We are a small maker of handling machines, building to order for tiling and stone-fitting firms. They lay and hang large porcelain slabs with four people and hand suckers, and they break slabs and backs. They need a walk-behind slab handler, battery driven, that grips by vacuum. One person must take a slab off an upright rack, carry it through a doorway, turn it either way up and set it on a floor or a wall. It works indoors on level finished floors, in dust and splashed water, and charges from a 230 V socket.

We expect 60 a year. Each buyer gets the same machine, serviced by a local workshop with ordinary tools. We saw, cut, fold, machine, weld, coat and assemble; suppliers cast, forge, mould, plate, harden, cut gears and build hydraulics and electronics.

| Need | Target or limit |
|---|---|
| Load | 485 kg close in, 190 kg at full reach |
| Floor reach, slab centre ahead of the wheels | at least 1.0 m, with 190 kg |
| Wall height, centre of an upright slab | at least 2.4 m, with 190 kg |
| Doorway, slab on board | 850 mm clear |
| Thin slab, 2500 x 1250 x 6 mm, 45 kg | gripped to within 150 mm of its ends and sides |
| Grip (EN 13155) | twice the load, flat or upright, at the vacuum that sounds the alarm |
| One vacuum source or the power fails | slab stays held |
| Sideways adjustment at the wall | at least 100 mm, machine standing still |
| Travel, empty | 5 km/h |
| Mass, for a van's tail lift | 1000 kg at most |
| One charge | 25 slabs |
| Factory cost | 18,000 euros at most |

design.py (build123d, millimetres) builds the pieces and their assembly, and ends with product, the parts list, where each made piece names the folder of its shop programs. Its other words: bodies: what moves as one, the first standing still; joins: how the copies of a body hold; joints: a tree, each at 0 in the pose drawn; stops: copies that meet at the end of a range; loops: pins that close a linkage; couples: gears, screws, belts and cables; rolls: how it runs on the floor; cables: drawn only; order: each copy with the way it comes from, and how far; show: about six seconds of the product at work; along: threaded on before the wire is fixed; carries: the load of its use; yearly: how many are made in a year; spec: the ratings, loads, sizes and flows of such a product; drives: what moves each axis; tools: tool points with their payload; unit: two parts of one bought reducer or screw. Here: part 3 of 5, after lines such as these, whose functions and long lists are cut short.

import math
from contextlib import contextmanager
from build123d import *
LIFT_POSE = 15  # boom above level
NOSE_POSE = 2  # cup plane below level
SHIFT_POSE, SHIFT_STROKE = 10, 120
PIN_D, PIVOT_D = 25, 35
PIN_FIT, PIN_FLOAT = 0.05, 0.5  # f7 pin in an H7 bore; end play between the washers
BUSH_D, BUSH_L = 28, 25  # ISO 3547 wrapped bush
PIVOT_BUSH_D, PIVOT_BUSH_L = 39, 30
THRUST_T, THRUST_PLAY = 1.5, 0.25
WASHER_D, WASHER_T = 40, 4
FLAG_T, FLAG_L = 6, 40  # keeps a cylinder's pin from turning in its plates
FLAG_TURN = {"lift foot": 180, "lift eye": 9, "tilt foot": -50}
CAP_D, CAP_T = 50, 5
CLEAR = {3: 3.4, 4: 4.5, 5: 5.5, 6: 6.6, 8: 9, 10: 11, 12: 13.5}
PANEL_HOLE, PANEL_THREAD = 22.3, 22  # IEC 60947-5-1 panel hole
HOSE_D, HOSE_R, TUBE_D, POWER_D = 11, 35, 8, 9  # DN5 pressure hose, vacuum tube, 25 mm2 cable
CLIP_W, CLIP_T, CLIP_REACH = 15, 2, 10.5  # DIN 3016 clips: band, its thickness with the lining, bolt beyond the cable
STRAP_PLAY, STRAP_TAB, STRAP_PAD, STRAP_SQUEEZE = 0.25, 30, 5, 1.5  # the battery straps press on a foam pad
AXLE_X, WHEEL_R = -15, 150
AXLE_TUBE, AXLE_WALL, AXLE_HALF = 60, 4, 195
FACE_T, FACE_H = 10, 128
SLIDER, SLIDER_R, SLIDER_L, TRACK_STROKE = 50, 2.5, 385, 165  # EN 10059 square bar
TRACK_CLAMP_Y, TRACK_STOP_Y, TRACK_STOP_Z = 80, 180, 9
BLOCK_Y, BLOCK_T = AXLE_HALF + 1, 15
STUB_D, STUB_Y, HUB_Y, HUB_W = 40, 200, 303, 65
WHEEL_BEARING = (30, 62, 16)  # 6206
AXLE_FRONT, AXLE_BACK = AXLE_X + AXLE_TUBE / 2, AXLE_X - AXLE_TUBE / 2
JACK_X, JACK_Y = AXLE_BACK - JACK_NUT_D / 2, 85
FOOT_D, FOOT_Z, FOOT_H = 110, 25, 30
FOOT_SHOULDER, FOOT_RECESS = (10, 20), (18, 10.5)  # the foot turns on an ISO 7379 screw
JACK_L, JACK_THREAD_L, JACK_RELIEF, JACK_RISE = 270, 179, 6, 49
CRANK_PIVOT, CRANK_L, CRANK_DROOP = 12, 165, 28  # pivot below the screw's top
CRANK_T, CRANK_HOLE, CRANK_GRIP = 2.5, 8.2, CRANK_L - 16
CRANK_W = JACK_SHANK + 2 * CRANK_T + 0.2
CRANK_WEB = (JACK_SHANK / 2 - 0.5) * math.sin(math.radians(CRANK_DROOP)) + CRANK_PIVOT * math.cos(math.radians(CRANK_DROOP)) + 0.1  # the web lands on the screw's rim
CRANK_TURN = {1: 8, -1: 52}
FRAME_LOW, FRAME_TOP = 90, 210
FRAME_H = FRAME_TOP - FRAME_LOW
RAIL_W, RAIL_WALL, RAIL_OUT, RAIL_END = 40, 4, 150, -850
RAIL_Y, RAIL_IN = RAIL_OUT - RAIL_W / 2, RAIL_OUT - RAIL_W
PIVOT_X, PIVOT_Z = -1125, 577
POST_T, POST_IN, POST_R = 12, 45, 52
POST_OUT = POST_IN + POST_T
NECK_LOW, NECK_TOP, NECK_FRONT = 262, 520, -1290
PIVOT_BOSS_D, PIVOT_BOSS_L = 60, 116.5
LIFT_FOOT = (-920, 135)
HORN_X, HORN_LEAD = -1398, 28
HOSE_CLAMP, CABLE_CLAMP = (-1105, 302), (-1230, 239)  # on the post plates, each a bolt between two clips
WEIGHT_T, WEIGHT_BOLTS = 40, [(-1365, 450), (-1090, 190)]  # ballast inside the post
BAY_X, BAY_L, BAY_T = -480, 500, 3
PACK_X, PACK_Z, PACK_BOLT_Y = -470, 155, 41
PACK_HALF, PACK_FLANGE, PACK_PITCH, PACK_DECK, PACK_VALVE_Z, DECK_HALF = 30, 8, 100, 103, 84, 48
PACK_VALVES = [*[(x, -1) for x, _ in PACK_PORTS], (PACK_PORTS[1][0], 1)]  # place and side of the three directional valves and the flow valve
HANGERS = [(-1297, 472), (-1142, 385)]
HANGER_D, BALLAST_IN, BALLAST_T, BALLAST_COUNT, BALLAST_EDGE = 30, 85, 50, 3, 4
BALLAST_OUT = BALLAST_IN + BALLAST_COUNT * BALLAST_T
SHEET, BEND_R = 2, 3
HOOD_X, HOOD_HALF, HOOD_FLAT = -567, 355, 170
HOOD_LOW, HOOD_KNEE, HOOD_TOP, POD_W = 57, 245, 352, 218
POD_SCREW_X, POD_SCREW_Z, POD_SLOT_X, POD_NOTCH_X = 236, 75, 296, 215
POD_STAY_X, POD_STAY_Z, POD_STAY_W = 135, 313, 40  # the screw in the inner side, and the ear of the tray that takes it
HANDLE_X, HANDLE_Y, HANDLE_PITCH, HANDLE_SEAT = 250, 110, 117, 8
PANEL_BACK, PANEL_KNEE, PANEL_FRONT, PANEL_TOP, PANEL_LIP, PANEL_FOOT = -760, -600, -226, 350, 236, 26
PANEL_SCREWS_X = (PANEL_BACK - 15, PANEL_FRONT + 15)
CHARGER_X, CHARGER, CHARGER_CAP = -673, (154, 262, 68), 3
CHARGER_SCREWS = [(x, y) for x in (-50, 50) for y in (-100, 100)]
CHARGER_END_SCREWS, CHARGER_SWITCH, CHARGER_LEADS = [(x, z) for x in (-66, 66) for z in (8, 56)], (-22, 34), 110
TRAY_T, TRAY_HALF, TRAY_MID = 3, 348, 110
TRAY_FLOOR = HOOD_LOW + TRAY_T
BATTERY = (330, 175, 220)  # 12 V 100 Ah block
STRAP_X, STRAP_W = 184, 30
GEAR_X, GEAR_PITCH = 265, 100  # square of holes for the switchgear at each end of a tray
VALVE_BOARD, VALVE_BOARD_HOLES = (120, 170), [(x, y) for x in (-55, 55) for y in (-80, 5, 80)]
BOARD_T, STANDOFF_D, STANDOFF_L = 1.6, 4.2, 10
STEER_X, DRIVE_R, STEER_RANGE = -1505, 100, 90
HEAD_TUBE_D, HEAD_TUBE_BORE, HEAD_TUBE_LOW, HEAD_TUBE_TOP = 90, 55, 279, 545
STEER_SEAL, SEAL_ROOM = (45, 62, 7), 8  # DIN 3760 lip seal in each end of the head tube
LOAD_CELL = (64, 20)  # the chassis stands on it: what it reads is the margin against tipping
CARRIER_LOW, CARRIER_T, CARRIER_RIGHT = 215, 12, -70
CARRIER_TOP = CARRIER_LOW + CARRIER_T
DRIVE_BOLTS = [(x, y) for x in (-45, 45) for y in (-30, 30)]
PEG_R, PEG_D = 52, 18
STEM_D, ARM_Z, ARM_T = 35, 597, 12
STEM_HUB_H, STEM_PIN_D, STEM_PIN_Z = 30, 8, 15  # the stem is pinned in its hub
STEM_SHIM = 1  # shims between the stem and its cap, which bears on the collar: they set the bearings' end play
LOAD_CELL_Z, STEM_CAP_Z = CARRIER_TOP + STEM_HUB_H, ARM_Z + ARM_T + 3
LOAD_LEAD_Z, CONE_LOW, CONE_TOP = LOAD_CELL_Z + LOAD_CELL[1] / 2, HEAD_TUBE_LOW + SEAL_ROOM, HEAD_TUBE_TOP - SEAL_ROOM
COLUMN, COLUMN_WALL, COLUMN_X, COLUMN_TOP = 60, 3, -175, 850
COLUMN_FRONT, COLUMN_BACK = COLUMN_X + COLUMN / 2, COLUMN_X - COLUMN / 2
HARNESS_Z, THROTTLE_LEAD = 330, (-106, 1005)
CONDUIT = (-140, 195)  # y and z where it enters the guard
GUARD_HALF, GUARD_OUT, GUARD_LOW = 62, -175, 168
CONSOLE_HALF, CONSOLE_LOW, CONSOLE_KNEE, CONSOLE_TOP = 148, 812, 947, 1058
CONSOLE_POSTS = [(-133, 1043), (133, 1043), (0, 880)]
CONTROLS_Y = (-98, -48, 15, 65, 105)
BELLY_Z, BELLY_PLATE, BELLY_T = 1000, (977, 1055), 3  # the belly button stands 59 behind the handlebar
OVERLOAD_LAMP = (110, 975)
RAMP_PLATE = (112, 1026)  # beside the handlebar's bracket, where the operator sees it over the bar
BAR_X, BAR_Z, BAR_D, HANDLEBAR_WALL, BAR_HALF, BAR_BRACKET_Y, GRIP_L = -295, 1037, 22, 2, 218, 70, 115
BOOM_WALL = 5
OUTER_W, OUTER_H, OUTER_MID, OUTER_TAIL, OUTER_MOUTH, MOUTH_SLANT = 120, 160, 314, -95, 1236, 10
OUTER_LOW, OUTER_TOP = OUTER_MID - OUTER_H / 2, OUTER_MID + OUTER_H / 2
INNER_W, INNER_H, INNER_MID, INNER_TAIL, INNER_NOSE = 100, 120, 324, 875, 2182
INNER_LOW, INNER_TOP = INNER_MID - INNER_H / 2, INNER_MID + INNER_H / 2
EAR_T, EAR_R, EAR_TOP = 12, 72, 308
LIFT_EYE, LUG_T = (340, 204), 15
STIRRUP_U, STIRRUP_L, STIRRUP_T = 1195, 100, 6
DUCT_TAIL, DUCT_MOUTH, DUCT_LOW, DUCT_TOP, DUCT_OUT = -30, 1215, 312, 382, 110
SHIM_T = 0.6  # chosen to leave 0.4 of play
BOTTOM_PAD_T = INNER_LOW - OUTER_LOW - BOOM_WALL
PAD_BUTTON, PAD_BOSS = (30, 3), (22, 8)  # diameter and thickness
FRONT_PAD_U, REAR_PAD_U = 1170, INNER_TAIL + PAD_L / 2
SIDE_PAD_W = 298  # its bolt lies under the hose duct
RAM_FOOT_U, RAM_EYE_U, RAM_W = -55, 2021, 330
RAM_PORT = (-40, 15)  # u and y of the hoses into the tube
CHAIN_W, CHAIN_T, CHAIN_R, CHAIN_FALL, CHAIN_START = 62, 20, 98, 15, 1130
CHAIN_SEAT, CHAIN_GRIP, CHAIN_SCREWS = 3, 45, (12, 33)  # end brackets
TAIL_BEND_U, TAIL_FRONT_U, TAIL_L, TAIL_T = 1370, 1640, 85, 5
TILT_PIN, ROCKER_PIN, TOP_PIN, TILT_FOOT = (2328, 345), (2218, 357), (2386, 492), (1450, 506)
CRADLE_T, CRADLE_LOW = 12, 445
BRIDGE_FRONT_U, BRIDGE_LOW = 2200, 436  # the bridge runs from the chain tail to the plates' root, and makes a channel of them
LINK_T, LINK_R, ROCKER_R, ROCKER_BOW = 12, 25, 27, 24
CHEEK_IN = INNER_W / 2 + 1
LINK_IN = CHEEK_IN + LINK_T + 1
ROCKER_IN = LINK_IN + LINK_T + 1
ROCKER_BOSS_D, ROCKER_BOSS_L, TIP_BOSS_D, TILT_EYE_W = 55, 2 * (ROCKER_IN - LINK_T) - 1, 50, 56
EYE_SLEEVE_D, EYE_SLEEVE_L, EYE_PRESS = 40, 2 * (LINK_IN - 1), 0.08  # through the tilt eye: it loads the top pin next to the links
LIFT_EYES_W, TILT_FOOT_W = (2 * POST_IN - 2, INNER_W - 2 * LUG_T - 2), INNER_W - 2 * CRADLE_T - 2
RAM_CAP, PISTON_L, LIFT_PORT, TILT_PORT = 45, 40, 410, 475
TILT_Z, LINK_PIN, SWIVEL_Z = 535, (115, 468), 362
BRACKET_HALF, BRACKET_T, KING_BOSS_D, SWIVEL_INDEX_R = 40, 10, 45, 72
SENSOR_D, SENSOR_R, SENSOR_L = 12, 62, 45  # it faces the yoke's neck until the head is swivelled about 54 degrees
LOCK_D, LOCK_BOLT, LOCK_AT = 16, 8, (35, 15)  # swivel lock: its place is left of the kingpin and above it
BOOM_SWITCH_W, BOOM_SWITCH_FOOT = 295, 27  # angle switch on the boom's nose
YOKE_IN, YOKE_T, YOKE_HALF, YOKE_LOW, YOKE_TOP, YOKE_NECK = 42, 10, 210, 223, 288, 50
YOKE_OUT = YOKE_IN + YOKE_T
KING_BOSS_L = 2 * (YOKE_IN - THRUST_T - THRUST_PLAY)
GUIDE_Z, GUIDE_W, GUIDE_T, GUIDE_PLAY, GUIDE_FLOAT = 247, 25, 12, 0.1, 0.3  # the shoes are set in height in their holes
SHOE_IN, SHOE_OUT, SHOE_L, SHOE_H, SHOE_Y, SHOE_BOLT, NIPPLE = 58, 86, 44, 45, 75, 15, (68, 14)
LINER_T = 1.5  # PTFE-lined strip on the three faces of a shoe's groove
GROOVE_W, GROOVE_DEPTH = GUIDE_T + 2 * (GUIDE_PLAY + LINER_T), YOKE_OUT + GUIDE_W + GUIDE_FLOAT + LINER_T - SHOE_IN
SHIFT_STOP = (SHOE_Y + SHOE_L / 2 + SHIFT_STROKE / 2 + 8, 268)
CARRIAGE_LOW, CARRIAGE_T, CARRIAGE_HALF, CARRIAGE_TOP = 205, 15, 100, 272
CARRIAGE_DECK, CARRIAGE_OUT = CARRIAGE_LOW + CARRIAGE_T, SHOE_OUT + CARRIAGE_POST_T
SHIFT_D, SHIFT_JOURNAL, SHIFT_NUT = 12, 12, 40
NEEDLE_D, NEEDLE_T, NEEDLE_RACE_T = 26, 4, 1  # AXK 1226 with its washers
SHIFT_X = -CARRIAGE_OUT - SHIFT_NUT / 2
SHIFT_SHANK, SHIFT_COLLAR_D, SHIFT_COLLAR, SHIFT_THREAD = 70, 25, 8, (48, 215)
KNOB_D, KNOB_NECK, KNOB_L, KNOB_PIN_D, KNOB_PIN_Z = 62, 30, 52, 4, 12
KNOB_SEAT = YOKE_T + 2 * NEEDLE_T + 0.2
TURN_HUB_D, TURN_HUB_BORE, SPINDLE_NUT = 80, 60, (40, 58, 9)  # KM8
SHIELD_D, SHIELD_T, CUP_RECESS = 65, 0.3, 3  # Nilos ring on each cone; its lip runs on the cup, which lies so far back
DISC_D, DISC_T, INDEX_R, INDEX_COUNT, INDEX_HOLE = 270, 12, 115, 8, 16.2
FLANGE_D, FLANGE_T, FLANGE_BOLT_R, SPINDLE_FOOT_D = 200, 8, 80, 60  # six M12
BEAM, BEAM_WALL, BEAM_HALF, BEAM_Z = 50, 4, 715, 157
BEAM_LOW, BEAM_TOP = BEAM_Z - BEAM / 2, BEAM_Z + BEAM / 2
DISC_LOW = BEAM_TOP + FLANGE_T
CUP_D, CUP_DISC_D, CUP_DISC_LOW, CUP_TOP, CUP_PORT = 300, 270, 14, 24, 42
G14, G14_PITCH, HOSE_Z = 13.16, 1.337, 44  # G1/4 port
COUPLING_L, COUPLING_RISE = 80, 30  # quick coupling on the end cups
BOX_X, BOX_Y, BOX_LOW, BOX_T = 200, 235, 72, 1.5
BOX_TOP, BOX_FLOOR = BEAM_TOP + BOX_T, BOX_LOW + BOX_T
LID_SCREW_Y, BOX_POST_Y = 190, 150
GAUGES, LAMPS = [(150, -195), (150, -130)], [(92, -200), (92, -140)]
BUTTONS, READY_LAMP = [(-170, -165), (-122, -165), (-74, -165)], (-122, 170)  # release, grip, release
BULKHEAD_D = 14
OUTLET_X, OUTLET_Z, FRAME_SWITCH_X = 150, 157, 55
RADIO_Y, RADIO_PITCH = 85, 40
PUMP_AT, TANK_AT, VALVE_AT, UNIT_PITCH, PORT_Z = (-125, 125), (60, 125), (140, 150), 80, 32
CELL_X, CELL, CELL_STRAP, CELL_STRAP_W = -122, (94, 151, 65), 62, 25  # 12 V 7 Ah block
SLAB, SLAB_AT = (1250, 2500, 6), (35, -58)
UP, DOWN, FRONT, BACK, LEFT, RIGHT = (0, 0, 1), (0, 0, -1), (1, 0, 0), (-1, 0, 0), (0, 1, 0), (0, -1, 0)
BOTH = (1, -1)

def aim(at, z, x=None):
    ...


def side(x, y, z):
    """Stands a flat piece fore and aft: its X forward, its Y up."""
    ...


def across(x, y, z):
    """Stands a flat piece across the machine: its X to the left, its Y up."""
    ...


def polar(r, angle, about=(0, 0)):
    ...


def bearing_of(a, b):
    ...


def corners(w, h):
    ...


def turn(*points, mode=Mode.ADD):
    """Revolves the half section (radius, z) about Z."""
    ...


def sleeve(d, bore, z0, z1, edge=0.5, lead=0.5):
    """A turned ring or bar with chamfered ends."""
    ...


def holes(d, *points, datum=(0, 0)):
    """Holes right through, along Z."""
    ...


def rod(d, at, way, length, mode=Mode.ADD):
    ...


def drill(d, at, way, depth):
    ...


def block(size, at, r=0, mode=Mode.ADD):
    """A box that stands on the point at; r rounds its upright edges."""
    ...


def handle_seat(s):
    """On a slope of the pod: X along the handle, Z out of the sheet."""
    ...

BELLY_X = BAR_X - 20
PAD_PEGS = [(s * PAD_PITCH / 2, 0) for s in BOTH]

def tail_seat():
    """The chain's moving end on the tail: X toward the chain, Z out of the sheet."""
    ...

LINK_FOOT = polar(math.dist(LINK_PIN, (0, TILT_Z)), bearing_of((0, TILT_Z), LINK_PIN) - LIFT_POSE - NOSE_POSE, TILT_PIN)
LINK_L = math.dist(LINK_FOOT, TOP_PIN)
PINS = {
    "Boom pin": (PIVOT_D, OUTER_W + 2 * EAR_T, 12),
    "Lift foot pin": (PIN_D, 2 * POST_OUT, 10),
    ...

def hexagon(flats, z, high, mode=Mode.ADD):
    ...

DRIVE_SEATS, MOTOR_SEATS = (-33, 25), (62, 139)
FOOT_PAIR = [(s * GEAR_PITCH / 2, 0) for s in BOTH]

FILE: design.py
def panel_device(head, depth=40):
    """A 22 mm panel part: its head as (radius, z) from the rim to the axis, then the thread and the contact block."""
    with BuildPart() as p:
        turn((0, -depth), (10, -depth), (10, -12), (PANEL_THREAD / 2, -12), (PANEL_THREAD / 2, 0), *head)
    return p.part


def make_stop_button():
    return panel_device([(15, 0), (15, 8), (10, 9), (10, 18), (20, 19), (20, 30, 6), (0, 32)])


def make_belly_button():
    return panel_device([(15, 0), (15, 10), (10, 11), (10, 30), (30, 32), (30, 44, 8), (0, 47)], 30)


def make_horn_button():
    return panel_device([(17, 0), (17, 24, 3), (13, 24), (13, 28, 2), (0, 28)])


def make_joystick():
    return panel_device([(19, 0), (19, 5), (6, 16), (3, 17), (3, 46), (12, 46, 8), (12, 70, 11), (0, 70)])


def make_selector():
    return panel_device([(14, 0), (14, 5, 2), (5, 6), (3, 24, 2), (0, 24)])


def make_key_switch():
    return panel_device([(14.5, 0), (14.5, 6, 2), (0, 6)])


def make_frame_switch():
    with BuildPart() as p:
        block((46, 46, 6), (0, 0, 0), 4)
        drill(26, (0, 0, 3), UP, 3)
        add(panel_device([(13, 0), (13, 3), (8, 3), (7, 14, 2), (0, 14)], 25))
    return p.part


def make_frame_button():
    return panel_device([(17, 0), (17, 12, 2), (13, 12), (13, 8), (0, 9)], 25)  # the button lies below its collar


def make_charging_socket():
    return panel_device([(16, 0), (16, 4), (13, 5), (13, 10, 2), (0, 10)], 25)


def make_warning_lamp():
    return panel_device([(17, 0), (17, 6), (16, 15, 7), (0, 16)], 30)


def make_vacuum_gauge():
    return panel_device([(27, 0), (27, 9, 2), (23, 9), (23, 7), (0, 7)], 14)


# Vacuum
def make_cell():
    with BuildPart() as p:
        block(CELL, (0, 0, 0), 3)
        for s in BOTH:
            block((6, 10, 6), (s * 25, 62, CELL[2]))
    return p.part


def unit_feet(along):
    for s in BOTH:
        drill(4, Vector(along) * (s * UNIT_PITCH / 2), UP, 8)


def make_vacuum_pump():
    with BuildPart() as p:
        block((100, 44, 10), (0, 0, 0), 4)
        block((56, 56, 62), (38, 0, 0), 8)
        block((62, 62, 16), (38, 0, 62), 14)
        rod(46, (12, 0, 33), BACK, 80)
        rod(10, (60, 0, PORT_Z), FRONT, 18)
        unit_feet(FRONT)
    return p.part


def make_vacuum_tank():
    with BuildPart() as p:
        with Locations(aim((0, 0, PORT_Z), LEFT)):
            Cylinder(28, 190)
        fillet(p.edges().filter_by(GeomType.CIRCLE), 14)
        block((24, 100, 12), (0, 0, 0), 3)
        for s in BOTH:
            rod(12, (0, 0, PORT_Z), (s, 0, 0), 34)
        unit_feet(LEFT)
    return p.part


def make_vacuum_valve():
    """Manifold with filter bowl, latching valve, and the switches for the pump and the alarm."""
    with BuildPart() as p:
        block((44, 110, 46), (0, 0, 0), 3)
        rod(20, (-8, -38, 46), UP, 18)
        block((26, 28, 24), (-6, 0, 46), 4)
        rod(18, (-8, 38, 46), UP, 16)
        unit_feet(LEFT)
    return p.part


def make_frame_receiver():
    with BuildPart() as p:
        block((64, 32, 22), (0, 0, 0), 3)
        for s in BOTH:
            drill(4, (s * RADIO_PITCH / 2, 0, 0), UP, 8)
    return p.part


def make_alarm_battery():
    with BuildPart() as p:
        block((32, 70, 22), (0, 0, 0), 3)
        for s in BOTH:
            drill(4, (0, s * RADIO_PITCH / 2, 0), UP, 8)
    return p.part


def make_bulkhead_union():
    with BuildPart() as p:
        rod(BULKHEAD_D, (0, 0, 0), DOWN, 14)
        hexagon(17, 0, 6)
        sleeve(14, 0, 6, 14)
        holes(TUBE_D + 0.1, (0, 0))
    return p.part


def make_grommet(hole, bore, wall):
    r, b = hole / 2, bore / 2
    with BuildPart() as p:
        turn((b, -wall - 2), (r + 1.5, -wall - 2), (r + 1.5, -wall), (r, -wall), (r, 0), (r + 3, 0), (r + 2, 6), (b, 6))
    return p.part


def push_fitting(*ways, coupling=0):
    """G1/4 swivel fitting for 8 mm tube."""
    high = HOSE_Z - CUP_TOP
    with BuildPart() as p:
        rod(G14, (0, 0, 0), DOWN, 8)
        hexagon(17, 0, 8)
        rod(14, (0, 0, 8), UP, high - 1)
        for way in ways:
            rod(13, (0, 0, high), way, coupling or 22)
            if coupling:
                rod(19, Vector(0, 0, high) + Vector(way) * (coupling - 30), way, 24)
        drill(6, (0, 0, -8), UP, high + 10)
        for way in ways:
            drill(8.1, (0, 0, high), way, coupling or 22)
    return p.part


COUPLING_WAY = (0, *polar(1, 180 - COUPLING_RISE))


def make_cup_coupling():
    return push_fitting(COUPLING_WAY, coupling=COUPLING_L)


def make_cup_elbow():
    return push_fitting(RIGHT)


def make_cup_tee():
    return push_fitting(RIGHT, LEFT)


def make_chain_bracket():
    """The energy chain leaves it toward +X."""
    with BuildPart() as p:
        block((CHAIN_GRIP, CHAIN_W + 6, CHAIN_T + 2 * CHAIN_SEAT), (CHAIN_GRIP / 2, 0, 0), 2)
        block((CHAIN_GRIP, CHAIN_W, CHAIN_T), (CHAIN_GRIP / 2, 0, CHAIN_SEAT), mode=Mode.SUBTRACT)
        for x in CHAIN_SCREWS:
            holes(CLEAR[5], (x, 0))
            drill(11, (x, 0, CHAIN_SEAT), UP, 2 * CHAIN_T)
    return p.part


def make_slab():
    with BuildPart() as p:
        block(SLAB, (0, 0, -SLAB[2]))
    return p.part


# ======== How it goes together: each line places a copy on its link and is a step of the order
# Screws and plain nuts are set with medium threadlocker
PLACES, BODIES, JOINS, ORDER = {}, {}, [], []
BENCH = [ORDER]
SCREWS = {"Hex bolt": "ISO4017", "Cap screw": "ISO4762", "Button screw": "ISO7380", "Countersunk screw": "ISO10642", "Set screw": "ISO4026", "Pan screw": "ISO7045"}


def screw_size(piece):
    kind, _, size = piece.rpartition(" M")
    return (SCREWS[kind], *map(int, size.split("x"))) if kind in SCREWS else None


def triple(v):
    return [round(c, 4) for c in v]


def toward(s, way):
    return tuple(s * c for c in way)


@contextmanager
def aside(name):
    """The steps within are built on the bench, and go in later as @name."""
    BENCH.append([])
    yield
    ORDER.append({"group": name, "steps": BENCH.pop()})


class Link:
    """A body with its own frame of reference."""

    def __init__(self, name, frame=Location()):
        self.name, self.frame = name, frame
        BODIES.setdefault(name, [])

    def at(self, place):
        return Link(self.name, self.frame * place)

    def point(self, *p):
        return triple((self.frame * Pos(*p)).position)

    def way(self, v):
        return triple((self.frame * Pos(*v)).position - self.frame.position)

    def copy(self, piece, place=Location(), **joins):
        PLACES.setdefault(piece, []).append(self.frame * place)
        name = f"{piece}-{len(PLACES[piece])}"
        BODIES[self.name].append(name)
        JOINS.extend([name, other, how] for how, others in joins.items() for other in others)
        return name

    def step(self, names, way=None, travel=0, path=None):
        move = {"path": [self.way(leg) for leg in path]} if path else {"from": self.way(way), "travel": travel} if way else {}
        BENCH[-1].append({"put": names, **move})

    def fit(self, piece, place=Location(), way=None, travel=60, path=None, **joins):
        name = self.copy(piece, place, **joins)
        self.step([name], way, travel, path)
        return name

    def fit_all(self, piece, places, way, travel=60, **joins):
        names = [self.copy(piece, place, **joins) for place in places]
        self.step(names, way, travel)
        return names

    def screws(self, piece, points, way, travel=None):
        return self.fit_all(piece, [aim(point, way) for point in points], way, travel or (screw_size(piece) or (0, 0, 15))[2] + 3)

    def bushes(self, piece, seat, half, length):
        """One bush pressed into each end of a boss that lies along Z."""
        for s in BOTH:
            self.fit(piece, aim((0, 0, s * half), (0, 0, -s)), (0, 0, s), length + 5, press=[seat])

    def pinned(self, piece):
        """A pin along Z, with a washer and a bolt on each end."""
        _, grip, thread = PINS[piece]
        washer, t = ("End cap", CAP_T) if thread == 12 else ("End washer", WASHER_T)
        self.fit(piece, way=UP, travel=grip + 5)
        for s in BOTH:
            self.capped(washer, t, f"Hex bolt M{thread}x25", (0, 0, s * (grip + PIN_FLOAT) / 2), (0, 0, s))

    def flagged(self, piece, turn):
        """A pin along Z with a washer on one end; the flag on its other end is bolted to the plate there."""
        grip, name = PINS[piece][1], f"flagged pin {len(PLACES.get('Pin flag', [])) + 1}"
        with aside(name):
            shank = self.fit(piece)
            self.fit("Pin flag", Pos(0, 0, -grip / 2 - FLAG_T) * Rot(0, 0, turn), DOWN, 20, weld=[shank])
        self.step([f"@{name}"], DOWN, grip + 5)
        self.screws("Hex bolt M8x16", [(*polar(FLAG_L, turn), -grip / 2 - FLAG_T)], DOWN)
        self.capped("End washer", WASHER_T, "Hex bolt M10x25", (0, 0, (grip + PIN_FLOAT) / 2), UP)

    def strapped(self, name, battery, strap, pad, high):
        self.fit(battery, way=UP, travel=high)
        with aside(name):
            band = self.fit(strap)
            self.fit(pad, Pos(0, 0, high - STRAP_SQUEEZE), DOWN, high, glue=[band])
        self.step([f"@{name}"], UP, high + 20)

    def capped(self, washer, t, bolt, at, way):
        self.fit(washer, aim(at, way), way, 15)
        self.screws(bolt, [Vector(at) + Vector(way) * t], way)

    def rivet_nuts(self, d, points, way, tube):
        self.fit_all(f"Rivet nut M{d}", [aim(point, way) for point in points], way, 20, crimp=[tube])

    def clinch_nuts(self, points, way, sheet):
        self.fit_all("Clinch nut", [aim(point, way) for point in points], way, 10, press=[sheet])

    def panel_part(self, piece, at, way, sheet):
        self.fit(piece, aim(at, way), way, 50)
        self.fit("Panel nut", aim(Vector(at) - Vector(way) * sheet, toward(-1, way)), toward(-1, way), 42)

    def board(self, piece, spots, sheet):
        """A board on standoffs that are pressed into the sheet under z = 0."""
        self.fit(piece, Pos(0, 0, STANDOFF_L - sheet), UP, 30)
        self.screws("Pan screw M3x6", [(x, y, STANDOFF_L - sheet + BOARD_T) for x, y in spots], UP)


def half_turn(s):
    return Rot(0, 0, 90 - 90 * s)


def in_boom(point, y=0):
    return side(point[0], y, point[1])


def uw(point, y=0):
    return point[0], y, point[1]


HAND = {1: "left", -1: "right"}
chassis = Link("chassis")
tiller = Link("tiller", Pos(STEER_X, 0, 0))
outer = Link("outer boom", Pos(PIVOT_X, 0, PIVOT_Z) * Rot(0, -LIFT_POSE, 0))
inner = Link("sliding boom", outer.frame)
head = Link("head", outer.frame * Pos(TILT_PIN[0], 0, TILT_PIN[1]) * Rot(0, LIFT_POSE + NOSE_POSE, 0) * Pos(0, 0, -TILT_Z))
yoke = Link("yoke", head.frame)
carriage = Link("carriage", head.frame * Pos(0, SHIFT_POSE, 0))
frame = Link("frame", carriage.frame)
pods = {s: chassis.at(Pos(HOOD_X, s * RAIL_OUT, 0) * half_turn(s)) for s in BOTH}
axles = {s: chassis.at(Pos(AXLE_X, 0, WHEEL_R) * Rot(90 - 90 * s, 0, 0)) for s in BOTH}

# Chassis weldment, MAG
post_front = chassis.fit("Post front", across(PIVOT_X + POST_R - 10, 0, (NECK_TOP + 300) / 2))
posts = [chassis.fit("Post plate", side(PIVOT_X, s * (POST_IN + POST_T / 2), PIVOT_Z), toward(s, LEFT), weld=[post_front]) for s in BOTH]
pivot_boss = chassis.fit("Pivot boss", side(PIVOT_X, 0, PIVOT_Z), RIGHT, 130, weld=posts)
head_tube = chassis.fit("Head tube", Pos(STEER_X, 0, HEAD_TUBE_LOW) * Rot(0, 0, -90), BACK, 80, weld=posts)
chassis.fit("Neck top", Pos(HORN_X, 0, NECK_TOP - 4), UP, 30, weld=posts)
chassis.fit_all("Ballast bar", [aim((x, 0, z), UP, LEFT) for x, z in HANGERS], RIGHT, 2 * BALLAST_OUT, weld=posts)
for s, post in zip(BOTH, posts):
    chassis.fit_all("Ballast collar", [side(x, s * (POST_OUT + BALLAST_IN) / 2, z) for x, z in HANGERS], toward(s, LEFT), BALLAST_OUT, weld=[post])
cross_tube = chassis.fit("Cross tube", aim((RAIL_END + FRAME_H / 2, 0, WHEEL_R), UP, LEFT), FRONT, 100, weld=posts)
rails = [chassis.fit("Chassis rail", Pos(RAIL_END, s * RAIL_Y, WHEEL_R), toward(s, LEFT), weld=[cross_tube]) for s in BOTH]
axle_tubes = [axles[s].fit("Axle tube", Pos(0, 0, AXLE_TUBE / 2) * Rot(0, 0, 90), FRONT, weld=rails) for s in BOTH]
chassis.fit("Axle face", across(AXLE_FRONT + FACE_T / 2, 0, WHEEL_R), FRONT, weld=axle_tubes)
for s, rail in zip(BOTH, rails):
    chassis.fit("Jack nut", Pos(JACK_X, s * JACK_Y, WHEEL_R), UP, 100, weld=[rail, *axle_tubes])
chassis.fit("Bay floor", Pos(BAY_X, 0, FRAME_LOW - BAY_T / 2), DOWN, weld=rails)
trays = {s: pods[s].fit("Battery tray", Pos(0, 0, HOOD_LOW), LEFT, weld=[rail]) for s, rail in zip(BOTH, rails)}
chassis.at(side(PIVOT_X, 0, PIVOT_Z)).bushes("Pivot bush", pivot_boss, PIVOT_BOSS_L / 2, PIVOT_BUSH_L)
for s, rail in zip(BOTH, rails):
    chassis.rivet_nuts(6, [(x, s * RAIL_Y, FRAME_TOP) for x in PANEL_SCREWS_X], UP, rail)
    pods[s].clinch_nuts([(k * POD_SCREW_X, POD_W - TRAY_T, POD_SCREW_Z) for k in BOTH], RIGHT, trays[s])
    pods[s].clinch_nuts([(s * POD_STAY_X, TRAY_T, POD_STAY_Z)], LEFT, trays[s])
    chassis.fit("Inner ballast", in_boom(WEIGHT_BOLTS[0], s * (POST_IN - WEIGHT_T / 2)), DOWN, 450)
    chassis.screws("Hex bolt M12x30", [uw(spot, s * POST_OUT) for spot in WEIGHT_BOLTS], toward(s, LEFT))

# Front wheels on their sliders
for s in BOTH:
    track = Link(f"{HAND[s]} track", axles[s].frame)
    hub = aim((0, HUB_Y, 0), LEFT, (0, 0, s))
    stub, wheel = track.at(hub), Link(f"{HAND[s]} wheel", track.frame * hub)
    with aside(f"{HAND[s]} slider"):
        slider = track.fit("Track slider", Pos(0, 0, AXLE_TUBE / 2) * Rot(0, 0, 90))
        axle_block = track.fit("Axle block", side(0, BLOCK_Y + BLOCK_T / 2, 0), LEFT, weld=[slider])
        stub.fit("Stub axle", way=UP, weld=[axle_block])
    with aside(f"{HAND[s]} wheel"):
        core = wheel.copy("Wheel core")
        wheel.step([core, wheel.copy("Wheel tread")])
        for z, way in ((0, DOWN), (HUB_W - WHEEL_BEARING[2], UP)):
            if z:
                stub.fit("Wheel spacer", Pos(0, 0, HUB_W / 2), UP)
            wheel.step([stub.copy("Wheel bearing inner", Pos(0, 0, z)), wheel.copy("Wheel bearing outer", Pos(0, 0, z), press=[core])], way, 25)
    track.step([f"@{HAND[s]} slider"], LEFT, SLIDER_L + 20)
    stub.step([f"@{HAND[s]} wheel"], UP, HUB_W + 10)
    stub.capped("End washer", WASHER_T, "Hex bolt M10x20", (0, 0, HUB_W), UP)
    axles[s].screws("Hex bolt M8x20", [(AXLE_TUBE / 2 + FACE_T, TRACK_STOP_Y, AXLE_TUBE / 2 + TRACK_STOP_Z)], FRONT)
    axles[s].capped("Washer M8", 1.6, "Hex bolt M8x16", (AXLE_TUBE / 2 + FACE_T, TRACK_STOP_Y, AXLE_TUBE / 2 - TRACK_STOP_Z), FRONT)  # its tip guides the slider
    axles[s].fit("Track lever", aim((SLIDER / 2, TRACK_CLAMP_Y, AXLE_TUBE / 2), FRONT, (0, 0, -s)), FRONT, 25)

# Jacks
cranks = {}
for s in BOTH:
    jack = Link(f"{HAND[s]} jack", Pos(JACK_X, s * JACK_Y, FOOT_Z + FOOT_H) * Rot(0, 0, CRANK_TURN[s]))
    cranks[s] = Link(f"{HAND[s]} crank", jack.frame * Pos(0, 0, JACK_L - CRANK_PIVOT) * Rot(0, CRANK_DROOP, 0))
    with aside(f"{HAND[s]} jack"):
        jack.fit("Jack screw")
        cranks[s].fit("Jack crank", way=UP)
        cranks[s].screws("Cap screw M8x45", [(0, -CRANK_W / 2, 0)], RIGHT)
        cranks[s].screws("Lock nut M8", [(0, CRANK_W / 2, 0)], LEFT)
    jack.step([f"@{HAND[s]} jack"], UP, JACK_THREAD_L)
    Link(f"{HAND[s]} foot", jack.frame).fit("Jack foot", Pos(0, 0, -FOOT_H), DOWN, 20)
    jack.screws("Shoulder screw", [(0, 0, -FOOT_SHOULDER[1])], DOWN, 36)
for s in BOTH:
    cranks[s].fit("Crank grip", Pos(CRANK_GRIP, 0, CRANK_WEB + CRANK_T), UP, 15)
    cranks[s].fit("Lock nut M8", aim((CRANK_GRIP, 0, CRANK_WEB), DOWN), path=[(0, 0, -11), (28, 0, 0), (0, 0, 150)])

# Tiller with the drive unit
drive = tiller.at(side(0, 0, DRIVE_R))
drive_wheel, rotor = Link("drive wheel", drive.frame), Link("drive rotor", drive.frame)

with aside("tiller"):
    carrier = tiller.fit("Drive carrier", Pos(0, 0, CARRIER_LOW))
    stem_hub = tiller.fit("Stem hub", Pos(0, 0, CARRIER_TOP), UP, weld=[carrier])
    guard = tiller.fit("Motor guard", aim((0, CARRIER_RIGHT, CARRIER_TOP), DOWN, FRONT), RIGHT, weld=[carrier])
    column = tiller.fit("Tiller column", aim((COLUMN_X, 0, CARRIER_TOP), BACK, UP), UP, weld=[carrier])
    tiller_arm = tiller.fit("Tiller arm", Pos(0, 0, ARM_Z), FRONT, weld=[column])
    gussets = [tiller.fit("Tiller gusset", side(0, s * (COLUMN + 3) / 2, ARM_Z), toward(s, LEFT), weld=[column, tiller_arm]) for s in BOTH]
    tiller.fit("Tiller cowl", side(0, 0, ARM_Z), FRONT, 120, weld=gussets)
    console = tiller.fit("Console back", across(COLUMN_BACK - SHEET / 2, 0, CONSOLE_TOP), BACK, weld=[column])
    tiller.fit_all("Console post", [aim((COLUMN_BACK, y, z), FRONT) for y, z in CONSOLE_POSTS], FRONT, weld=[console])
    console_sides = [tiller.fit("Console side", aim((COLUMN_X, 0, CONSOLE_TOP), toward(s, FRONT), toward(s, LEFT)), toward(s, LEFT), weld=[console, column]) for s in BOTH]
    tiller.fit("Console top", Pos(COLUMN_X, 0, CONSOLE_TOP - SHEET / 2), UP, weld=[console, *console_sides])
    bar_brackets = tiller.fit_all("Bar bracket", [side(BAR_X, s * BAR_BRACKET_Y, BAR_Z) for s in BOTH], BACK, weld=[console])
    handlebar = tiller.fit("Handlebar", aim((BAR_X, 0, BAR_Z), UP, LEFT), RIGHT, 2 * BAR_HALF, weld=bar_brackets)
    tiller.fit("Belly plate", across(BELLY_X - BELLY_T / 2, 0, BELLY_Z), BACK, weld=bar_brackets)
    for s, grip in zip(BOTH, ("Grip", "Throttle grip")):
        tiller.fit(grip, aim((BAR_X, s * (BAR_HALF - GRIP_L), BAR_Z), toward(s, LEFT)), toward(s, LEFT), GRIP_L + 5, press=[handlebar])
    for piece, at, way, wall in (("Conduit grommet", (-GUARD_HALF, *CONDUIT), BACK, guard), ("Harness grommet", (COLUMN_X, -COLUMN / 2, HARNESS_Z), RIGHT, column),
                                 ("Column grommet", (COLUMN_FRONT, 0, LOAD_LEAD_Z), FRONT, column),
                                 *[("Lead grommet", (COLUMN_BACK - SHEET, *spot), BACK, console) for spot in (THROTTLE_LEAD, (0, BELLY_Z))]):
        tiller.fit(piece, aim(at, way), way, 15, snap=[wall])
    for piece, y in zip(("Stop button", "Horn button", "Joystick", "Selector", "Key switch"), CONTROLS_Y):
        tiller.panel_part(piece, (COLUMN_X, y, CONSOLE_TOP), UP, SHEET)
    tiller.panel_part("Overload lamp", (COLUMN_BACK - SHEET, *OVERLOAD_LAMP), BACK, SHEET)
    tiller.fit("Ramp plate", aim((COLUMN_BACK - SHEET, *RAMP_PLATE), BACK, RIGHT), BACK, 20, glue=[console])
    tiller.panel_part("Belly button", (BELLY_X - BELLY_T, 0, BELLY_Z), BACK, BELLY_T)
    tiller.fit("Console front", across(COLUMN_FRONT + SHEET / 2, 0, CONSOLE_TOP), FRONT, 20)
    tiller.screws("Button screw M5x10", [(COLUMN_FRONT + SHEET, y, z) for y, z in CONSOLE_POSTS], FRONT)
    tiller.step([drive.copy("Drive case"), drive.copy("Drive motor"), drive.copy("Drive brake"), drive.copy("Brake lever"), rotor.copy("Drive rotor"), drive_wheel.copy("Drive hub"),
                 *[drive_wheel.copy("Drive tyre", Pos(0, 0, z)) for z in (-45, 5)],
                 *[link.copy(piece, Pos(0, 0, z)) for z in DRIVE_SEATS for link, piece in ((drive, "Hub bearing inner"), (drive_wheel, "Hub bearing outer"))],
                 *[link.copy(piece, Pos(0, 0, z)) for z in MOTOR_SEATS for link, piece in ((rotor, "Motor bearing inner"), (drive, "Motor bearing outer"))]], DOWN, 100)
    tiller.screws("Countersunk screw M10x25", [(x, y, CARRIER_TOP) for x, y in DRIVE_BOLTS], UP)
    tiller.screws("Cap screw M12x12", [(-PEG_R, 0, CARRIER_TOP)], UP)
neck = chassis.at(tiller.frame)
for z, way in ((CONE_LOW, DOWN), (CONE_TOP, UP)):
    seat = aim((0, 0, z), toward(-1, way))
    tiller.step([tiller.copy("Steering bearing cone", seat), neck.copy("Steering bearing cup", seat, press=[head_tube])], way, 30)
    neck.fit("Steering seal", aim((0, 0, z), way) * Pos(0, 0, SEAL_ROOM - STEER_SEAL[2]), way, 15, press=[head_tube])
neck.screws("Housing nipple", [(-HEAD_TUBE_D / 2, 0, (HEAD_TUBE_LOW + HEAD_TUBE_TOP) / 2)], BACK)
tiller.fit("Stem spacer", Pos(0, 0, (LOAD_CELL_Z + LOAD_CELL[1] + CONE_LOW) / 2), DOWN, 12)
tiller.step(["@tiller"], BACK, 200)
tiller.fit("Load cell", Pos(0, 0, LOAD_CELL_Z), path=[(-80, 0, 0), (0, 120, 0)])
stem = tiller.fit("Steering stem", Pos(0, 0, CARRIER_TOP), UP, 400)
tiller.fit("Stem pin", aim((0, 0, CARRIER_TOP + STEM_PIN_Z), LEFT), LEFT, 65, press=[stem, stem_hub])
tiller.fit("Stem collar", Pos(0, 0, (CONE_TOP + STEM_CAP_Z) / 2), UP, 90)
tiller.fit("Stem shim", Pos(0, 0, STEM_CAP_Z - STEM_SHIM), UP, 15)
tiller.capped("End cap", CAP_T, "Hex bolt M12x25", (0, 0, STEM_CAP_Z), UP)
chassis.fit("Horn", Pos(HORN_X, 0, NECK_TOP), UP, 20)

# Power pack, batteries and switchgear
pack = chassis.at(Pos(PACK_X, 0, PACK_Z))
with aside("power pack"):
    pack.fit("Pack manifold")
    motor, tank = pack.at(aim((-PACK_HALF, 0, 0), BACK, DOWN)), pack.at(aim((PACK_HALF, 0, 0), FRONT, LEFT))
    motor.fit("Pack motor", way=UP)
    motor.screws("Cap screw M6x20", [(x, y, PACK_FLANGE) for x, y in corners(PACK_PITCH, PACK_PITCH)], UP)
    tank.fit("Pack tank", path=[(0, 0, 65), (0, -7, 0), (0, 0, 80)])
    for x, y in corners(PACK_PITCH, PACK_PITCH):
        tank.fit("Hex bolt M6x20", Pos(x, y, PACK_FLANGE), path=[(0, 0, 22), (0, 2 * y, 0)])
    for x, s in PACK_VALVES:
        pack.screws("Pack valve" if s < 0 else "Flow valve", [(x, s * DECK_HALF, PACK_VALVE_Z)], toward(s, LEFT), 25)
pack.step(["@power pack"], UP, 200)
chassis.screws("Hex bolt M10x20", [(PACK_X, s * PACK_BOLT_Y, FRAME_LOW - BAY_T) for s in BOTH], DOWN)
floors = {s: pods[s].at(Pos(0, TRAY_MID, TRAY_FLOOR)) for s in BOTH}
floors[-1].fit_all("Standoff", [Pos(-GEAR_X + x, y, -TRAY_T) for x, y in VALVE_BOARD_HOLES], DOWN, 15, press=[trays[-1]])
floors[-1].at(Pos(-GEAR_X, 0, 0)).board("Valve board", VALVE_BOARD_HOLES, TRAY_T)
GEAR = {  # tray, place on it, and screw holes
    "Main fuse": (1, (GEAR_X, GEAR_PITCH / 2), FOOT_PAIR),
    "Fuse box": (1, (GEAR_X, 0), FOOT_PAIR),
    "Main contactor": (1, (GEAR_X, -GEAR_PITCH / 2), FOOT_PAIR),
    "Pump contactor": (1, (-GEAR_X, -GEAR_PITCH / 2), FOOT_PAIR),
    "Radio receiver": (1, (-GEAR_X, GEAR_PITCH / 2), FOOT_PAIR),
    "Traction controller": (-1, (GEAR_X, 0), corners(GEAR_PITCH, GEAR_PITCH)),
}
for piece, (s, (x, y), feet) in GEAR.items():
    floors[s].clinch_nuts([(x + u, y + v, -TRAY_T) for u, v in feet], DOWN, trays[s])
    floors[s].fit(piece, Pos(x, y), UP, 100)
    floors[s].screws("Cap screw M6x12", [(x + u, y + v, 4) for u, v in feet], UP)
for s in BOTH:
    floors[s].clinch_nuts([(k * STRAP_X, 0, -TRAY_T) for k in BOTH], DOWN, trays[s])
    floors[s].strapped(f"{HAND[s]} battery strap", "Battery", "Battery strap", "Battery pad", BATTERY[2])
    floors[s].screws("Cap screw M6x10", [(k * STRAP_X, 0, SHEET) for k in BOTH], UP)

# Lift cylinder and outer boom
LIFT_TOP = outer.point(LIFT_EYE[0], 0, LIFT_EYE[1])[::2]
LIFT_L, lift_line = math.dist(LIFT_FOOT, LIFT_TOP), in_boom(LIFT_FOOT) * Rot(0, 0, bearing_of(LIFT_FOOT, LIFT_TOP))
lift_barrel, lift_rod = Link("lift barrel", lift_line), Link("lift rod", lift_line * Pos(LIFT_L))
with aside("lift cylinder"):
    lift_parts = [lift_barrel.copy("Lift barrel"), lift_rod.copy("Lift rod")]
    lift_barrel.step([*lift_parts, lift_barrel.copy("Lift elbow", aim((LIFT_PORT, -40, 0), RIGHT, FRONT))])
    for link, eye, wide in zip((lift_barrel, lift_rod), lift_parts, LIFT_EYES_W):
        link.bushes("Pin bush", eye, wide / 2, BUSH_L)
lift_barrel.step(["@lift cylinder"], FRONT, 500)
chassis.at(in_boom(LIFT_FOOT)).flagged("Lift foot pin", FLAG_TURN["lift foot"])
with aside("outer boom"):
    outer_tube = outer.fit("Outer boom", Pos(0, 0, OUTER_MID))
    for s in BOTH:
        outer.fit("Lift lug", in_boom(LIFT_EYE, s * (INNER_W - LUG_T) / 2), DOWN, weld=[outer_tube])
    outer.fit("Boom tail", across(OUTER_TAIL - 1.5, 0, OUTER_MID), BACK, weld=[outer_tube])
    for s in BOTH:
        outer.fit("Boom ear", side(0, s * (OUTER_W + EAR_T) / 2, 0), toward(s, LEFT), weld=[outer_tube])
    outer.fit("Mouth stirrup", Pos(STIRRUP_U, 0, OUTER_LOW), DOWN, 70, weld=[outer_tube])
    PAD_SEATS = [(Vector(FRONT_PAD_U, s * OUTER_W / 2, SIDE_PAD_W), toward(s, LEFT)) for s in BOTH] + [(Vector(FRONT_PAD_U, 0, OUTER_TOP), UP)]
    for spot, way in PAD_SEATS:
        outer.fit("Pad boss", aim(spot, way), way, 15, weld=[outer_tube])
    outer.fit("Hose duct", Pos(DUCT_TAIL, -OUTER_W / 2, DUCT_LOW), RIGHT, weld=[outer_tube])
    outer.fit_all("Hose grommet", [aim((RAM_PORT[0], s * RAM_PORT[1], OUTER_LOW), DOWN) for s in BOTH], DOWN, 15, snap=[outer_tube])
outer.step(["@outer boom"], UP, 200)
for s in BOTH:
    outer.fit("Pivot thrust washer", aim((0, s * (OUTER_W / 2 - THRUST_T), 0), toward(s, LEFT)), FRONT, 130)
outer.at(side(0, 0, 0)).pinned("Boom pin")
outer.at(in_boom(LIFT_EYE)).flagged("Cylinder pin", FLAG_TURN["lift eye"])

# Sliding boom with its cylinder
with aside("sliding boom"):
    inner_tube = inner.fit("Sliding boom", Pos(INNER_TAIL, 0, INNER_MID))
    nose = inner.fit("Boom nose", across(INNER_NOSE + 3, 0, INNER_MID), FRONT, weld=[inner_tube])
    cradles = [inner.fit("Cradle plate", in_boom(TILT_PIN, s * (INNER_W - CRADLE_T) / 2), toward(s, LEFT), weld=[inner_tube, nose]) for s in BOTH]
    rocker_boss = inner.fit("Rocker boss", in_boom(ROCKER_PIN), RIGHT, 160, weld=cradles)
    tip_boss = inner.fit("Tip boss", in_boom(TILT_PIN), RIGHT, 120, weld=cradles)
    bridge = inner.fit("Cradle bridge", Pos((TAIL_FRONT_U + BRIDGE_FRONT_U) / 2, 0, BRIDGE_LOW), UP, 120, weld=cradles)
    inner.fit("Chain tail", Pos(TAIL_BEND_U, 0, CRADLE_LOW), RIGHT, 120, weld=[*cradles, bridge])
    inner.fit_all("Pad button", [Pos(REAR_PAD_U + x, 0, INNER_TOP) for x, _ in PAD_PEGS], UP, 10, weld=[inner_tube])
    inner.at(in_boom(ROCKER_PIN)).bushes("Pin bush", rocker_boss, ROCKER_BOSS_L / 2, BUSH_L)
    inner.at(in_boom(TILT_PIN)).bushes("Pin bush", tip_boss, (INNER_W + 1) / 2, BUSH_L)
    inner.fit("Boom switch", aim((INNER_NOSE + 6, 0, BOOM_SWITCH_W), FRONT, LEFT), FRONT)
    inner.screws("Cap screw M6x10", [(INNER_NOSE + 10, s * BOOM_SWITCH_FOOT, BOOM_SWITCH_W) for s in BOTH], FRONT)
    inner.step([outer.copy("Telescope barrel", in_boom((RAM_FOOT_U, RAM_W))), inner.copy("Telescope rod", in_boom((RAM_EYE_U, RAM_W)))], BACK, 1250)
    inner.fit("Flush pin", in_boom((RAM_EYE_U, RAM_W)), RIGHT, INNER_W + 5)
    inner.screws("Set screw M8x10", [(RAM_EYE_U, 0, RAM_W - (PIN_D - PIN_FIT) / 2 - 10)], DOWN, 60)
    for s in BOTH:
        seat = inner.at(aim((REAR_PAD_U, s * INNER_W / 2, INNER_MID), toward(s, LEFT)))
        seat.screws("Button screw M5x6", [(0, 0, 0)], UP)
        seat.fit("Guide shim", way=UP, travel=10)
        seat.fit("Guide pad", Pos(0, 0, SHIM_T), UP, 10)
    inner.fit("Top shim", Pos(REAR_PAD_U, 0, INNER_TOP), UP, 10)
    inner.fit("Top pad", Pos(REAR_PAD_U, 0, INNER_TOP + SHIM_T), UP, 10)
    inner.screws("Button screw M5x6", [(REAR_PAD_U + x, 0, INNER_LOW) for x, _ in PAD_PEGS], DOWN)  # the heads key the pad
    inner.fit("Bottom pad", Pos(REAR_PAD_U, 0, INNER_LOW - BOTTOM_PAD_T), DOWN, 10)
inner.step(["@sliding boom"], FRONT, 1400)
outer.at(in_boom((RAM_FOOT_U, RAM_W))).pinned("Telescope pin")
outer.fit("Bottom pad", Pos(STIRRUP_U, 0, OUTER_LOW + BOOM_WALL), FRONT, 130)
outer.screws("Hex bolt M10x25", [(STIRRUP_U + x, 0, OUTER_LOW - STIRRUP_T) for x, _ in PAD_PEGS], DOWN)
for spot, way in PAD_SEATS:
    for piece, depth in (("Guide shim", BOOM_WALL), ("Guide pad", BOOM_WALL + SHIM_T)):
        outer.fit(piece, aim(spot - Vector(way) * depth, toward(-1, way)), FRONT, 130)
    outer.screws("Set screw M10x16" if way == UP else "Hex bolt M10x16", [spot + Vector(way) * PAD_BOSS[1]], way)

# Head bracket and tilt gear
with aside("head bracket"):
    king_boss = head.fit("King boss", across(0, 0, SWIVEL_Z))
    ends = [head.fit(piece, across(s * (BRACKET_HALF - BRACKET_T / 2), 0, SWIVEL_Z), toward(s, FRONT), weld=[king_boss]) for s, piece in zip(BOTH, ("Index plate", "Bracket back"))]
    cheeks = [head.fit("Head cheek", side(0, s * (CHEEK_IN + LINK_T / 2), TILT_Z), toward(s, LEFT), weld=ends) for s in BOTH]
    head.fit("Link tube", in_boom(LINK_PIN), FRONT, weld=cheeks)
    head.at(across(0, 0, SWIVEL_Z)).bushes("Pin bush", king_boss, KING_BOSS_L / 2, BUSH_L)
    sensor = head.at(aim((-BRACKET_HALF, 0, SWIVEL_Z - SENSOR_R), FRONT))
    sensor.fit("Swivel switch", way=DOWN, travel=SENSOR_L + 5)
    sensor.fit("Switch nut", Pos(0, 0, BRACKET_T), UP, SENSOR_L - BRACKET_T + 2)
    head.fit("Swivel lock", aim((-BRACKET_HALF, LOCK_AT[0], SWIVEL_Z + LOCK_AT[1]), FRONT), BACK, SENSOR_L + 5)
head.step(["@head bracket"], FRONT, 150)
head.at(side(0, 0, TILT_Z)).pinned("Tilt pin")
TILT_L, tilt_line = math.dist(TILT_FOOT, TOP_PIN), outer.frame * in_boom(TILT_FOOT) * Rot(0, 0, bearing_of(TILT_FOOT, TOP_PIN))
tilt_barrel, tilt_rod = Link("tilt barrel", tilt_line), Link("tilt rod", tilt_line * Pos(TILT_L))
with aside("tilt cylinder"):
    tilt_foot, tilt_eye = tilt_barrel.copy("Tilt barrel"), tilt_rod.copy("Tilt eye")
    tilt_barrel.step([tilt_foot, tilt_barrel.copy("Tilt elbow", aim((TILT_PORT, 40, 0), LEFT, FRONT)), tilt_rod.copy("Tilt rod"), tilt_eye])
    tilt_barrel.bushes("Pin bush", tilt_foot, TILT_FOOT_W / 2, BUSH_L)
    tilt_rod.bushes("Pin bush", tilt_rod.fit("Eye sleeve", way=UP, travel=EYE_SLEEVE_L, press=[tilt_eye]), EYE_SLEEVE_L / 2, BUSH_L)
tilt_barrel.step(["@tilt cylinder"], LEFT, 100)
inner.at(in_boom(TILT_FOOT)).flagged("Cylinder pin", FLAG_TURN["tilt foot"])
rockers = Link("rockers", outer.frame)
for s in BOTH:
    link = Link(f"{HAND[s]} link", outer.frame * in_boom(LINK_FOOT, s * (LINK_IN + LINK_T / 2)) * Rot(0, 0, bearing_of(LINK_FOOT, TOP_PIN)))
    rockers.fit("Rocker spacer", in_boom(ROCKER_PIN, s * (ROCKER_IN - LINK_T / 2)), toward(s, LEFT))
    tilt_link = link.fit("Tilt link", way=(0, 0, -s))
    link.fit_all("Link bush", [Pos(x, 0, -LINK_T / 2) for x in (0, LINK_L)], (0, 0, -s), 20, press=[tilt_link])
    rockers.fit("Rocker", in_boom(ROCKER_PIN, s * (ROCKER_IN + LINK_T / 2)) * Rot(0, 0, bearing_of(ROCKER_PIN, TOP_PIN)), toward(s, LEFT))
head.at(in_boom(LINK_PIN)).pinned("Link pin")
for spot in (ROCKER_PIN, TOP_PIN):
    rockers.at(in_boom(spot)).pinned("Rocker pin")
chain_ends = [outer.at(aim((CHAIN_START, 0, OUTER_TOP), UP, BACK)), inner.at(Pos(TAIL_BEND_U, 0, CRADLE_LOW) * tail_seat())]
for seat in chain_ends:
    seat.fit("Chain bracket", way=UP, travel=20)
    seat.screws("Button screw M5x8", [(x, 0, CHAIN_SEAT) for x in CHAIN_SCREWS], UP, 32)

# Hose clamps, hood and ballast
for spot, s, pair in ((HOSE_CLAMP, 1, ("Hose clamp", "Hose clamp")), (HOSE_CLAMP, -1, ("Hose clamp", "Hose clamp")), (CABLE_CLAMP, -1, ("Cable clamp", "Harness clamp"))):
    seat = chassis.at(aim(uw(spot, s * POST_OUT), toward(s, LEFT), toward(-s, FRONT)))
    for k, piece in enumerate(pair):
        seat.fit(piece, Pos(0, 0, k * CLIP_T) * Rot(0, 0, 180 * k), UP, 10)
    seat.screws("Hex bolt M6x12", [(0, 0, 2 * CLIP_T)], UP)
charger = chassis.at(Pos(CHARGER_X, 0, PANEL_TOP))
with aside("centre panel"):
    panel = charger.fit("Centre panel")
    chassis.fit("Hose way trim", across(PANEL_BACK + SHEET / 2, 0, FRAME_TOP), DOWN, 130, clamp=[panel])
    charger.fit("Charger case", way=UP, travel=20)
    for s, piece in zip(BOTH, ("Charger end", "Charger inlet")):
        cap = charger.at(Pos(0, -s * CHARGER[1] / 2) * half_turn(s))
        cap.fit(piece, way=RIGHT, travel=30)
        cap.screws("Button screw M4x8", [(x, -CHARGER_CAP, z) for x, z in CHARGER_END_SCREWS], RIGHT)
    charger.screws("Charger switch", [(CHARGER_SWITCH[0], -CHARGER[1] / 2 - CHARGER_CAP, CHARGER_SWITCH[1])], RIGHT)
    charger.screws("Button screw M5x10", [(x, y, -SHEET) for x, y in CHARGER_SCREWS], DOWN)
chassis.step(["@centre panel"], UP, 150)
chassis.screws("Cap screw M6x12", [(x, s * RAIL_Y, FRAME_TOP + SHEET) for x in PANEL_SCREWS_X for s in BOTH], UP)
for s in BOTH:
    with aside(f"{HAND[s]} pod"):
        wrap = pods[s].fit("Pod wrap")
        pods[s].fit("Pod outer side", side(0, POD_W + SHEET / 2, 0), LEFT, weld=[wrap])
        inner_side = pods[s].fit("Pod inner side", side(0, -SHEET / 2, 0), RIGHT, weld=[wrap])
        pods[s].fit_all("Notch trim", [side(k * POD_NOTCH_X, -SHEET / 2, FRAME_TOP) for k in BOTH], DOWN, 60, clamp=[inner_side])
        for k in BOTH:
            seat = pods[s].at(handle_seat(k))
            seat.fit("Handle", way=UP, travel=20)
            seat.screws("Cap screw M6x16", [(e * HANDLE_PITCH / 2, 0, HANDLE_SEAT) for e in BOTH], UP, 50)
            seat.screws("Nut M6", [(e * HANDLE_PITCH / 2, 0, -SHEET) for e in BOTH], DOWN)
    pods[s].step([f"@{HAND[s]} pod"], path=[(0, 0, 250), (0, 300, 0)])
    pods[s].screws("Button screw M6x10", [(k * POD_SCREW_X, POD_W + SHEET, POD_SCREW_Z) for k in BOTH], LEFT)
    pods[s].screws("Button screw M6x10", [(s * POD_STAY_X, -SHEET, POD_STAY_Z)], RIGHT)
for s in BOTH:
    for k in range(BALLAST_COUNT):
        chassis.fit("Ballast plate", in_boom(HANGERS[0], s * (BALLAST_IN + (k + 0.5) * BALLAST_T)), toward(s, LEFT), (BALLAST_COUNT - k) * BALLAST_T + 10)
    for x, z in HANGERS:
        chassis.capped("End cap", CAP_T, "Hex bolt M12x25", (x, s * BALLAST_OUT, z), toward(s, LEFT))

# Yoke, side shift and rotation
shift_screw = Link("shift screw", yoke.frame * aim((SHIFT_X, NEEDLE_T - YOKE_HALF, GUIDE_Z), LEFT, UP))
screw_bearing = Link("yoke", shift_screw.frame)
swivel_seat, index_seat = aim((YOKE_OUT, -SWIVEL_INDEX_R, SWIVEL_Z), FRONT, UP), aim((INDEX_R, 0, CARRIAGE_DECK), UP, LEFT)
with aside("yoke"):
    yoke_plates = [yoke.fit("Yoke front", across(YOKE_IN + YOKE_T / 2, 0, SWIVEL_Z))]
    yoke_ends = [yoke.fit("Yoke end", side(0, s * (YOKE_HALF + YOKE_T / 2), GUIDE_Z), toward(s, LEFT), weld=yoke_plates) for s in BOTH]
    yoke_plates.append(yoke.fit("Yoke back", across(-YOKE_IN - YOKE_T / 2, 0, SWIVEL_Z), UP, 100, weld=yoke_ends))
    for s, plate in zip(BOTH, yoke_plates):
        yoke.fit("Guide rail", aim((s * (YOKE_OUT + GUIDE_W / 2), 0, GUIDE_Z), UP, LEFT), UP, weld=[plate])
    yoke.screws("Cap screw M10x10", [(YOKE_OUT, s * SHIFT_STOP[0], SHIFT_STOP[1]) for s in BOTH], FRONT)
    yoke.fit_all("Screw bush", [aim((SHIFT_X, -YOKE_HALF, GUIDE_Z), RIGHT)], RIGHT, 20, press=[yoke_ends[1]])
yoke.step(["@yoke"], DOWN, 150)
for s in BOTH:
    yoke.fit("Pin thrust washer", aim((s * (YOKE_IN - THRUST_T), 0, SWIVEL_Z), toward(s, FRONT)), LEFT, 130)
yoke.at(across(0, 0, SWIVEL_Z)).pinned("Kingpin")
swivel_pin, index_pin = Link("swivel pin", yoke.frame * swivel_seat), Link("index pin", carriage.frame * index_seat)
yoke.step([yoke.copy("Plunger body", swivel_seat), swivel_pin.copy("Plunger pin")], FRONT, 30)
with aside("carriage"):
    saddle = carriage.fit("Carriage plate", Pos(0, 0, CARRIAGE_LOW))
    carriage.fit_all("Carriage post", [across(x, y, GUIDE_Z) for x, y in corners(SHOE_OUT + CARRIAGE_OUT, 2 * SHOE_Y)], UP, 20, weld=[saddle])
    turn_hub = carriage.fit("Rotation hub", Pos(0, 0, CARRIAGE_LOW), UP, weld=[saddle])
    for z, way in ((CARRIAGE_LOW, DOWN), (CARRIAGE_TOP, UP)):
        seat = aim((0, 0, z), toward(-1, way))
        carriage.step([frame.copy("Spindle bearing cone", seat), carriage.copy("Spindle bearing cup", seat, press=[turn_hub])], way, 25)
        frame.fit("Bearing shield", seat, way, 10)
    carriage.screws("Housing nipple", [(0, -TURN_HUB_D / 2, (CARRIAGE_LOW + CARRIAGE_TOP) / 2)], RIGHT)
    with aside("spindle"):
        spindle = frame.fit("Spindle", Pos(0, 0, DISC_LOW))
        frame.fit("Index disc", Pos(0, 0, DISC_LOW), UP, 100, weld=[spindle])
    frame.step(["@spindle"], DOWN, 100)
    frame.fit("Spindle nut", Pos(0, 0, CARRIAGE_TOP + SHIELD_T), UP, 20)
    carriage.step([carriage.copy("Plunger body", index_seat), index_pin.copy("Plunger pin")], UP, 30)
GROOVE_FLOOR = SHOE_OUT - SHOE_IN - GROOVE_DEPTH
for n, (s, k) in enumerate(corners(2, 2)):
    shoe = carriage.at(half_turn(s) * aim((SHOE_OUT, k * SHOE_Y, GUIDE_Z), BACK, UP))
    with aside(f"shoe {n + 1}"):
        groove = shoe.fit("Guide shoe")
        shoe.fit("Floor liner", Pos(0, 0, GROOVE_FLOOR), UP, 25, glue=[groove])
        shoe.fit_all("Flank liner", [aim((e * GROOVE_W / 2, 0, GROOVE_FLOOR + (GROOVE_DEPTH + LINER_T) / 2), toward(e, BACK), LEFT) for e in BOTH], UP, 25, glue=[groove])
        shoe.screws("Grease nipple", [(SHOE_H / 2, NIPPLE[1], SHOE_OUT - NIPPLE[0])], FRONT)
    shoe.step([f"@shoe {n + 1}"], DOWN, 40)
carriage.step(["@carriage"], DOWN, 100)


def needle_bearing(z, way, travel):
    """Its cage lies on the yoke's end, at z."""
    seat = aim((0, 0, z), way)
    shift_screw.step([screw_bearing.copy("Needle cage", seat), shift_screw.copy("Needle race", seat * Pos(0, 0, NEEDLE_T - NEEDLE_RACE_T))], DOWN, travel)


with aside("shift screw"):
    lead_screw = shift_screw.fit("Shift screw")
    needle_bearing(-NEEDLE_T, UP, SHIFT_SHANK + 5)
    carriage.fit("Shift nut", aim((-CARRIAGE_OUT, -SHOE_Y, GUIDE_Z), BACK, UP), LEFT, 120)
carriage.step(["@shift screw"], path=[(0, SHIFT_SHANK + 5, 0), (-100, 0, 0)])
needle_bearing(-NEEDLE_T - YOKE_T, DOWN, SHIFT_SHANK)
knob = shift_screw.at(aim((0, 0, -KNOB_SEAT), DOWN, FRONT))
shift_knob = knob.fit("Shift knob", way=UP)
knob.fit("Spring pin", aim((0, 0, KNOB_PIN_Z), LEFT), LEFT, KNOB_NECK + 5, press=[lead_screw, shift_knob])
carriage.screws("Hex bolt M8x25", [(CARRIAGE_OUT, y, GUIDE_Z + z) for y, z in corners(2 * SHOE_Y, 2 * SHOE_BOLT)], FRONT)
carriage.screws("Hex bolt M8x25", [(-CARRIAGE_OUT, SHOE_Y, GUIDE_Z + s * SHOE_BOLT) for s in BOTH], BACK)
carriage.screws("Cap screw M8x65", [(-CARRIAGE_OUT - SHIFT_NUT, -SHOE_Y, GUIDE_Z + s * SHOE_BOLT) for s in BOTH], BACK)

# Suction frame
ALONG_BEAM = Rot(0, 0, 90)
with aside("beam"):
    beam = frame.fit("Main beam", Pos(0, 0, BEAM_Z) * ALONG_BEAM)
    frame.fit("Beam flange", Pos(0, 0, BEAM_TOP), UP, weld=[beam])
    frame.rivet_nuts(6, [(0, s * LID_SCREW_Y, BEAM_TOP) for s in BOTH], UP, beam)
    frame.rivet_nuts(8, [(0, s * BOX_POST_Y, BEAM_LOW) for s in BOTH], DOWN, beam)
    with aside("box lid"):
        lid = frame.fit("Box lid", aim((0, 0, BOX_TOP), DOWN, FRONT))
        for piece, spots in (("Vacuum gauge", GAUGES), ("Warning lamp", LAMPS), ("Ready lamp", [READY_LAMP]), ("Frame button", BUTTONS)):
            for x, y in spots:
                frame.panel_part(piece, (x, y, BOX_TOP), UP, BOX_T)
        frame.panel_part("Frame switch", (FRAME_SWITCH_X, -BOX_Y, OUTLET_Z), RIGHT, BOX_T)
        frame.panel_part("Charging socket", (FRAME_SWITCH_X, BOX_Y, OUTLET_Z), LEFT, BOX_T)
        for s in BOTH:
            frame.screws("Bulkhead union", [(k * OUTLET_X, s * BOX_Y, OUTLET_Z) for k in BOTH], toward(s, LEFT))
            frame.screws("Bulkhead nut", [(k * OUTLET_X, s * (BOX_Y - BOX_T), OUTLET_Z) for k in BOTH], toward(s, RIGHT))
        frame.fit("Frame receiver", aim((BOX_X - BOX_T, RADIO_Y, OUTLET_Z), BACK, LEFT), DOWN)
        frame.screws("Button screw M4x8", [(BOX_X, RADIO_Y + s * RADIO_PITCH / 2, OUTLET_Z) for s in BOTH], FRONT)
    frame.step(["@box lid"], UP, 80)
    frame.fit("Lid seal", Pos(0, 0, BOX_TOP), UP, 15, glue=[lid])
    frame.screws("Button screw M6x12", [(0, s * LID_SCREW_Y, BOX_TOP) for s in BOTH], UP)
frame.step(["@beam"], DOWN, 60)
frame.screws("Cap screw M12x20", [(*polar(FLANGE_BOLT_R, 60 * k), BEAM_TOP) for k in range(6)], DOWN)
box = frame.at(Pos(0, 0, BOX_FLOOR))
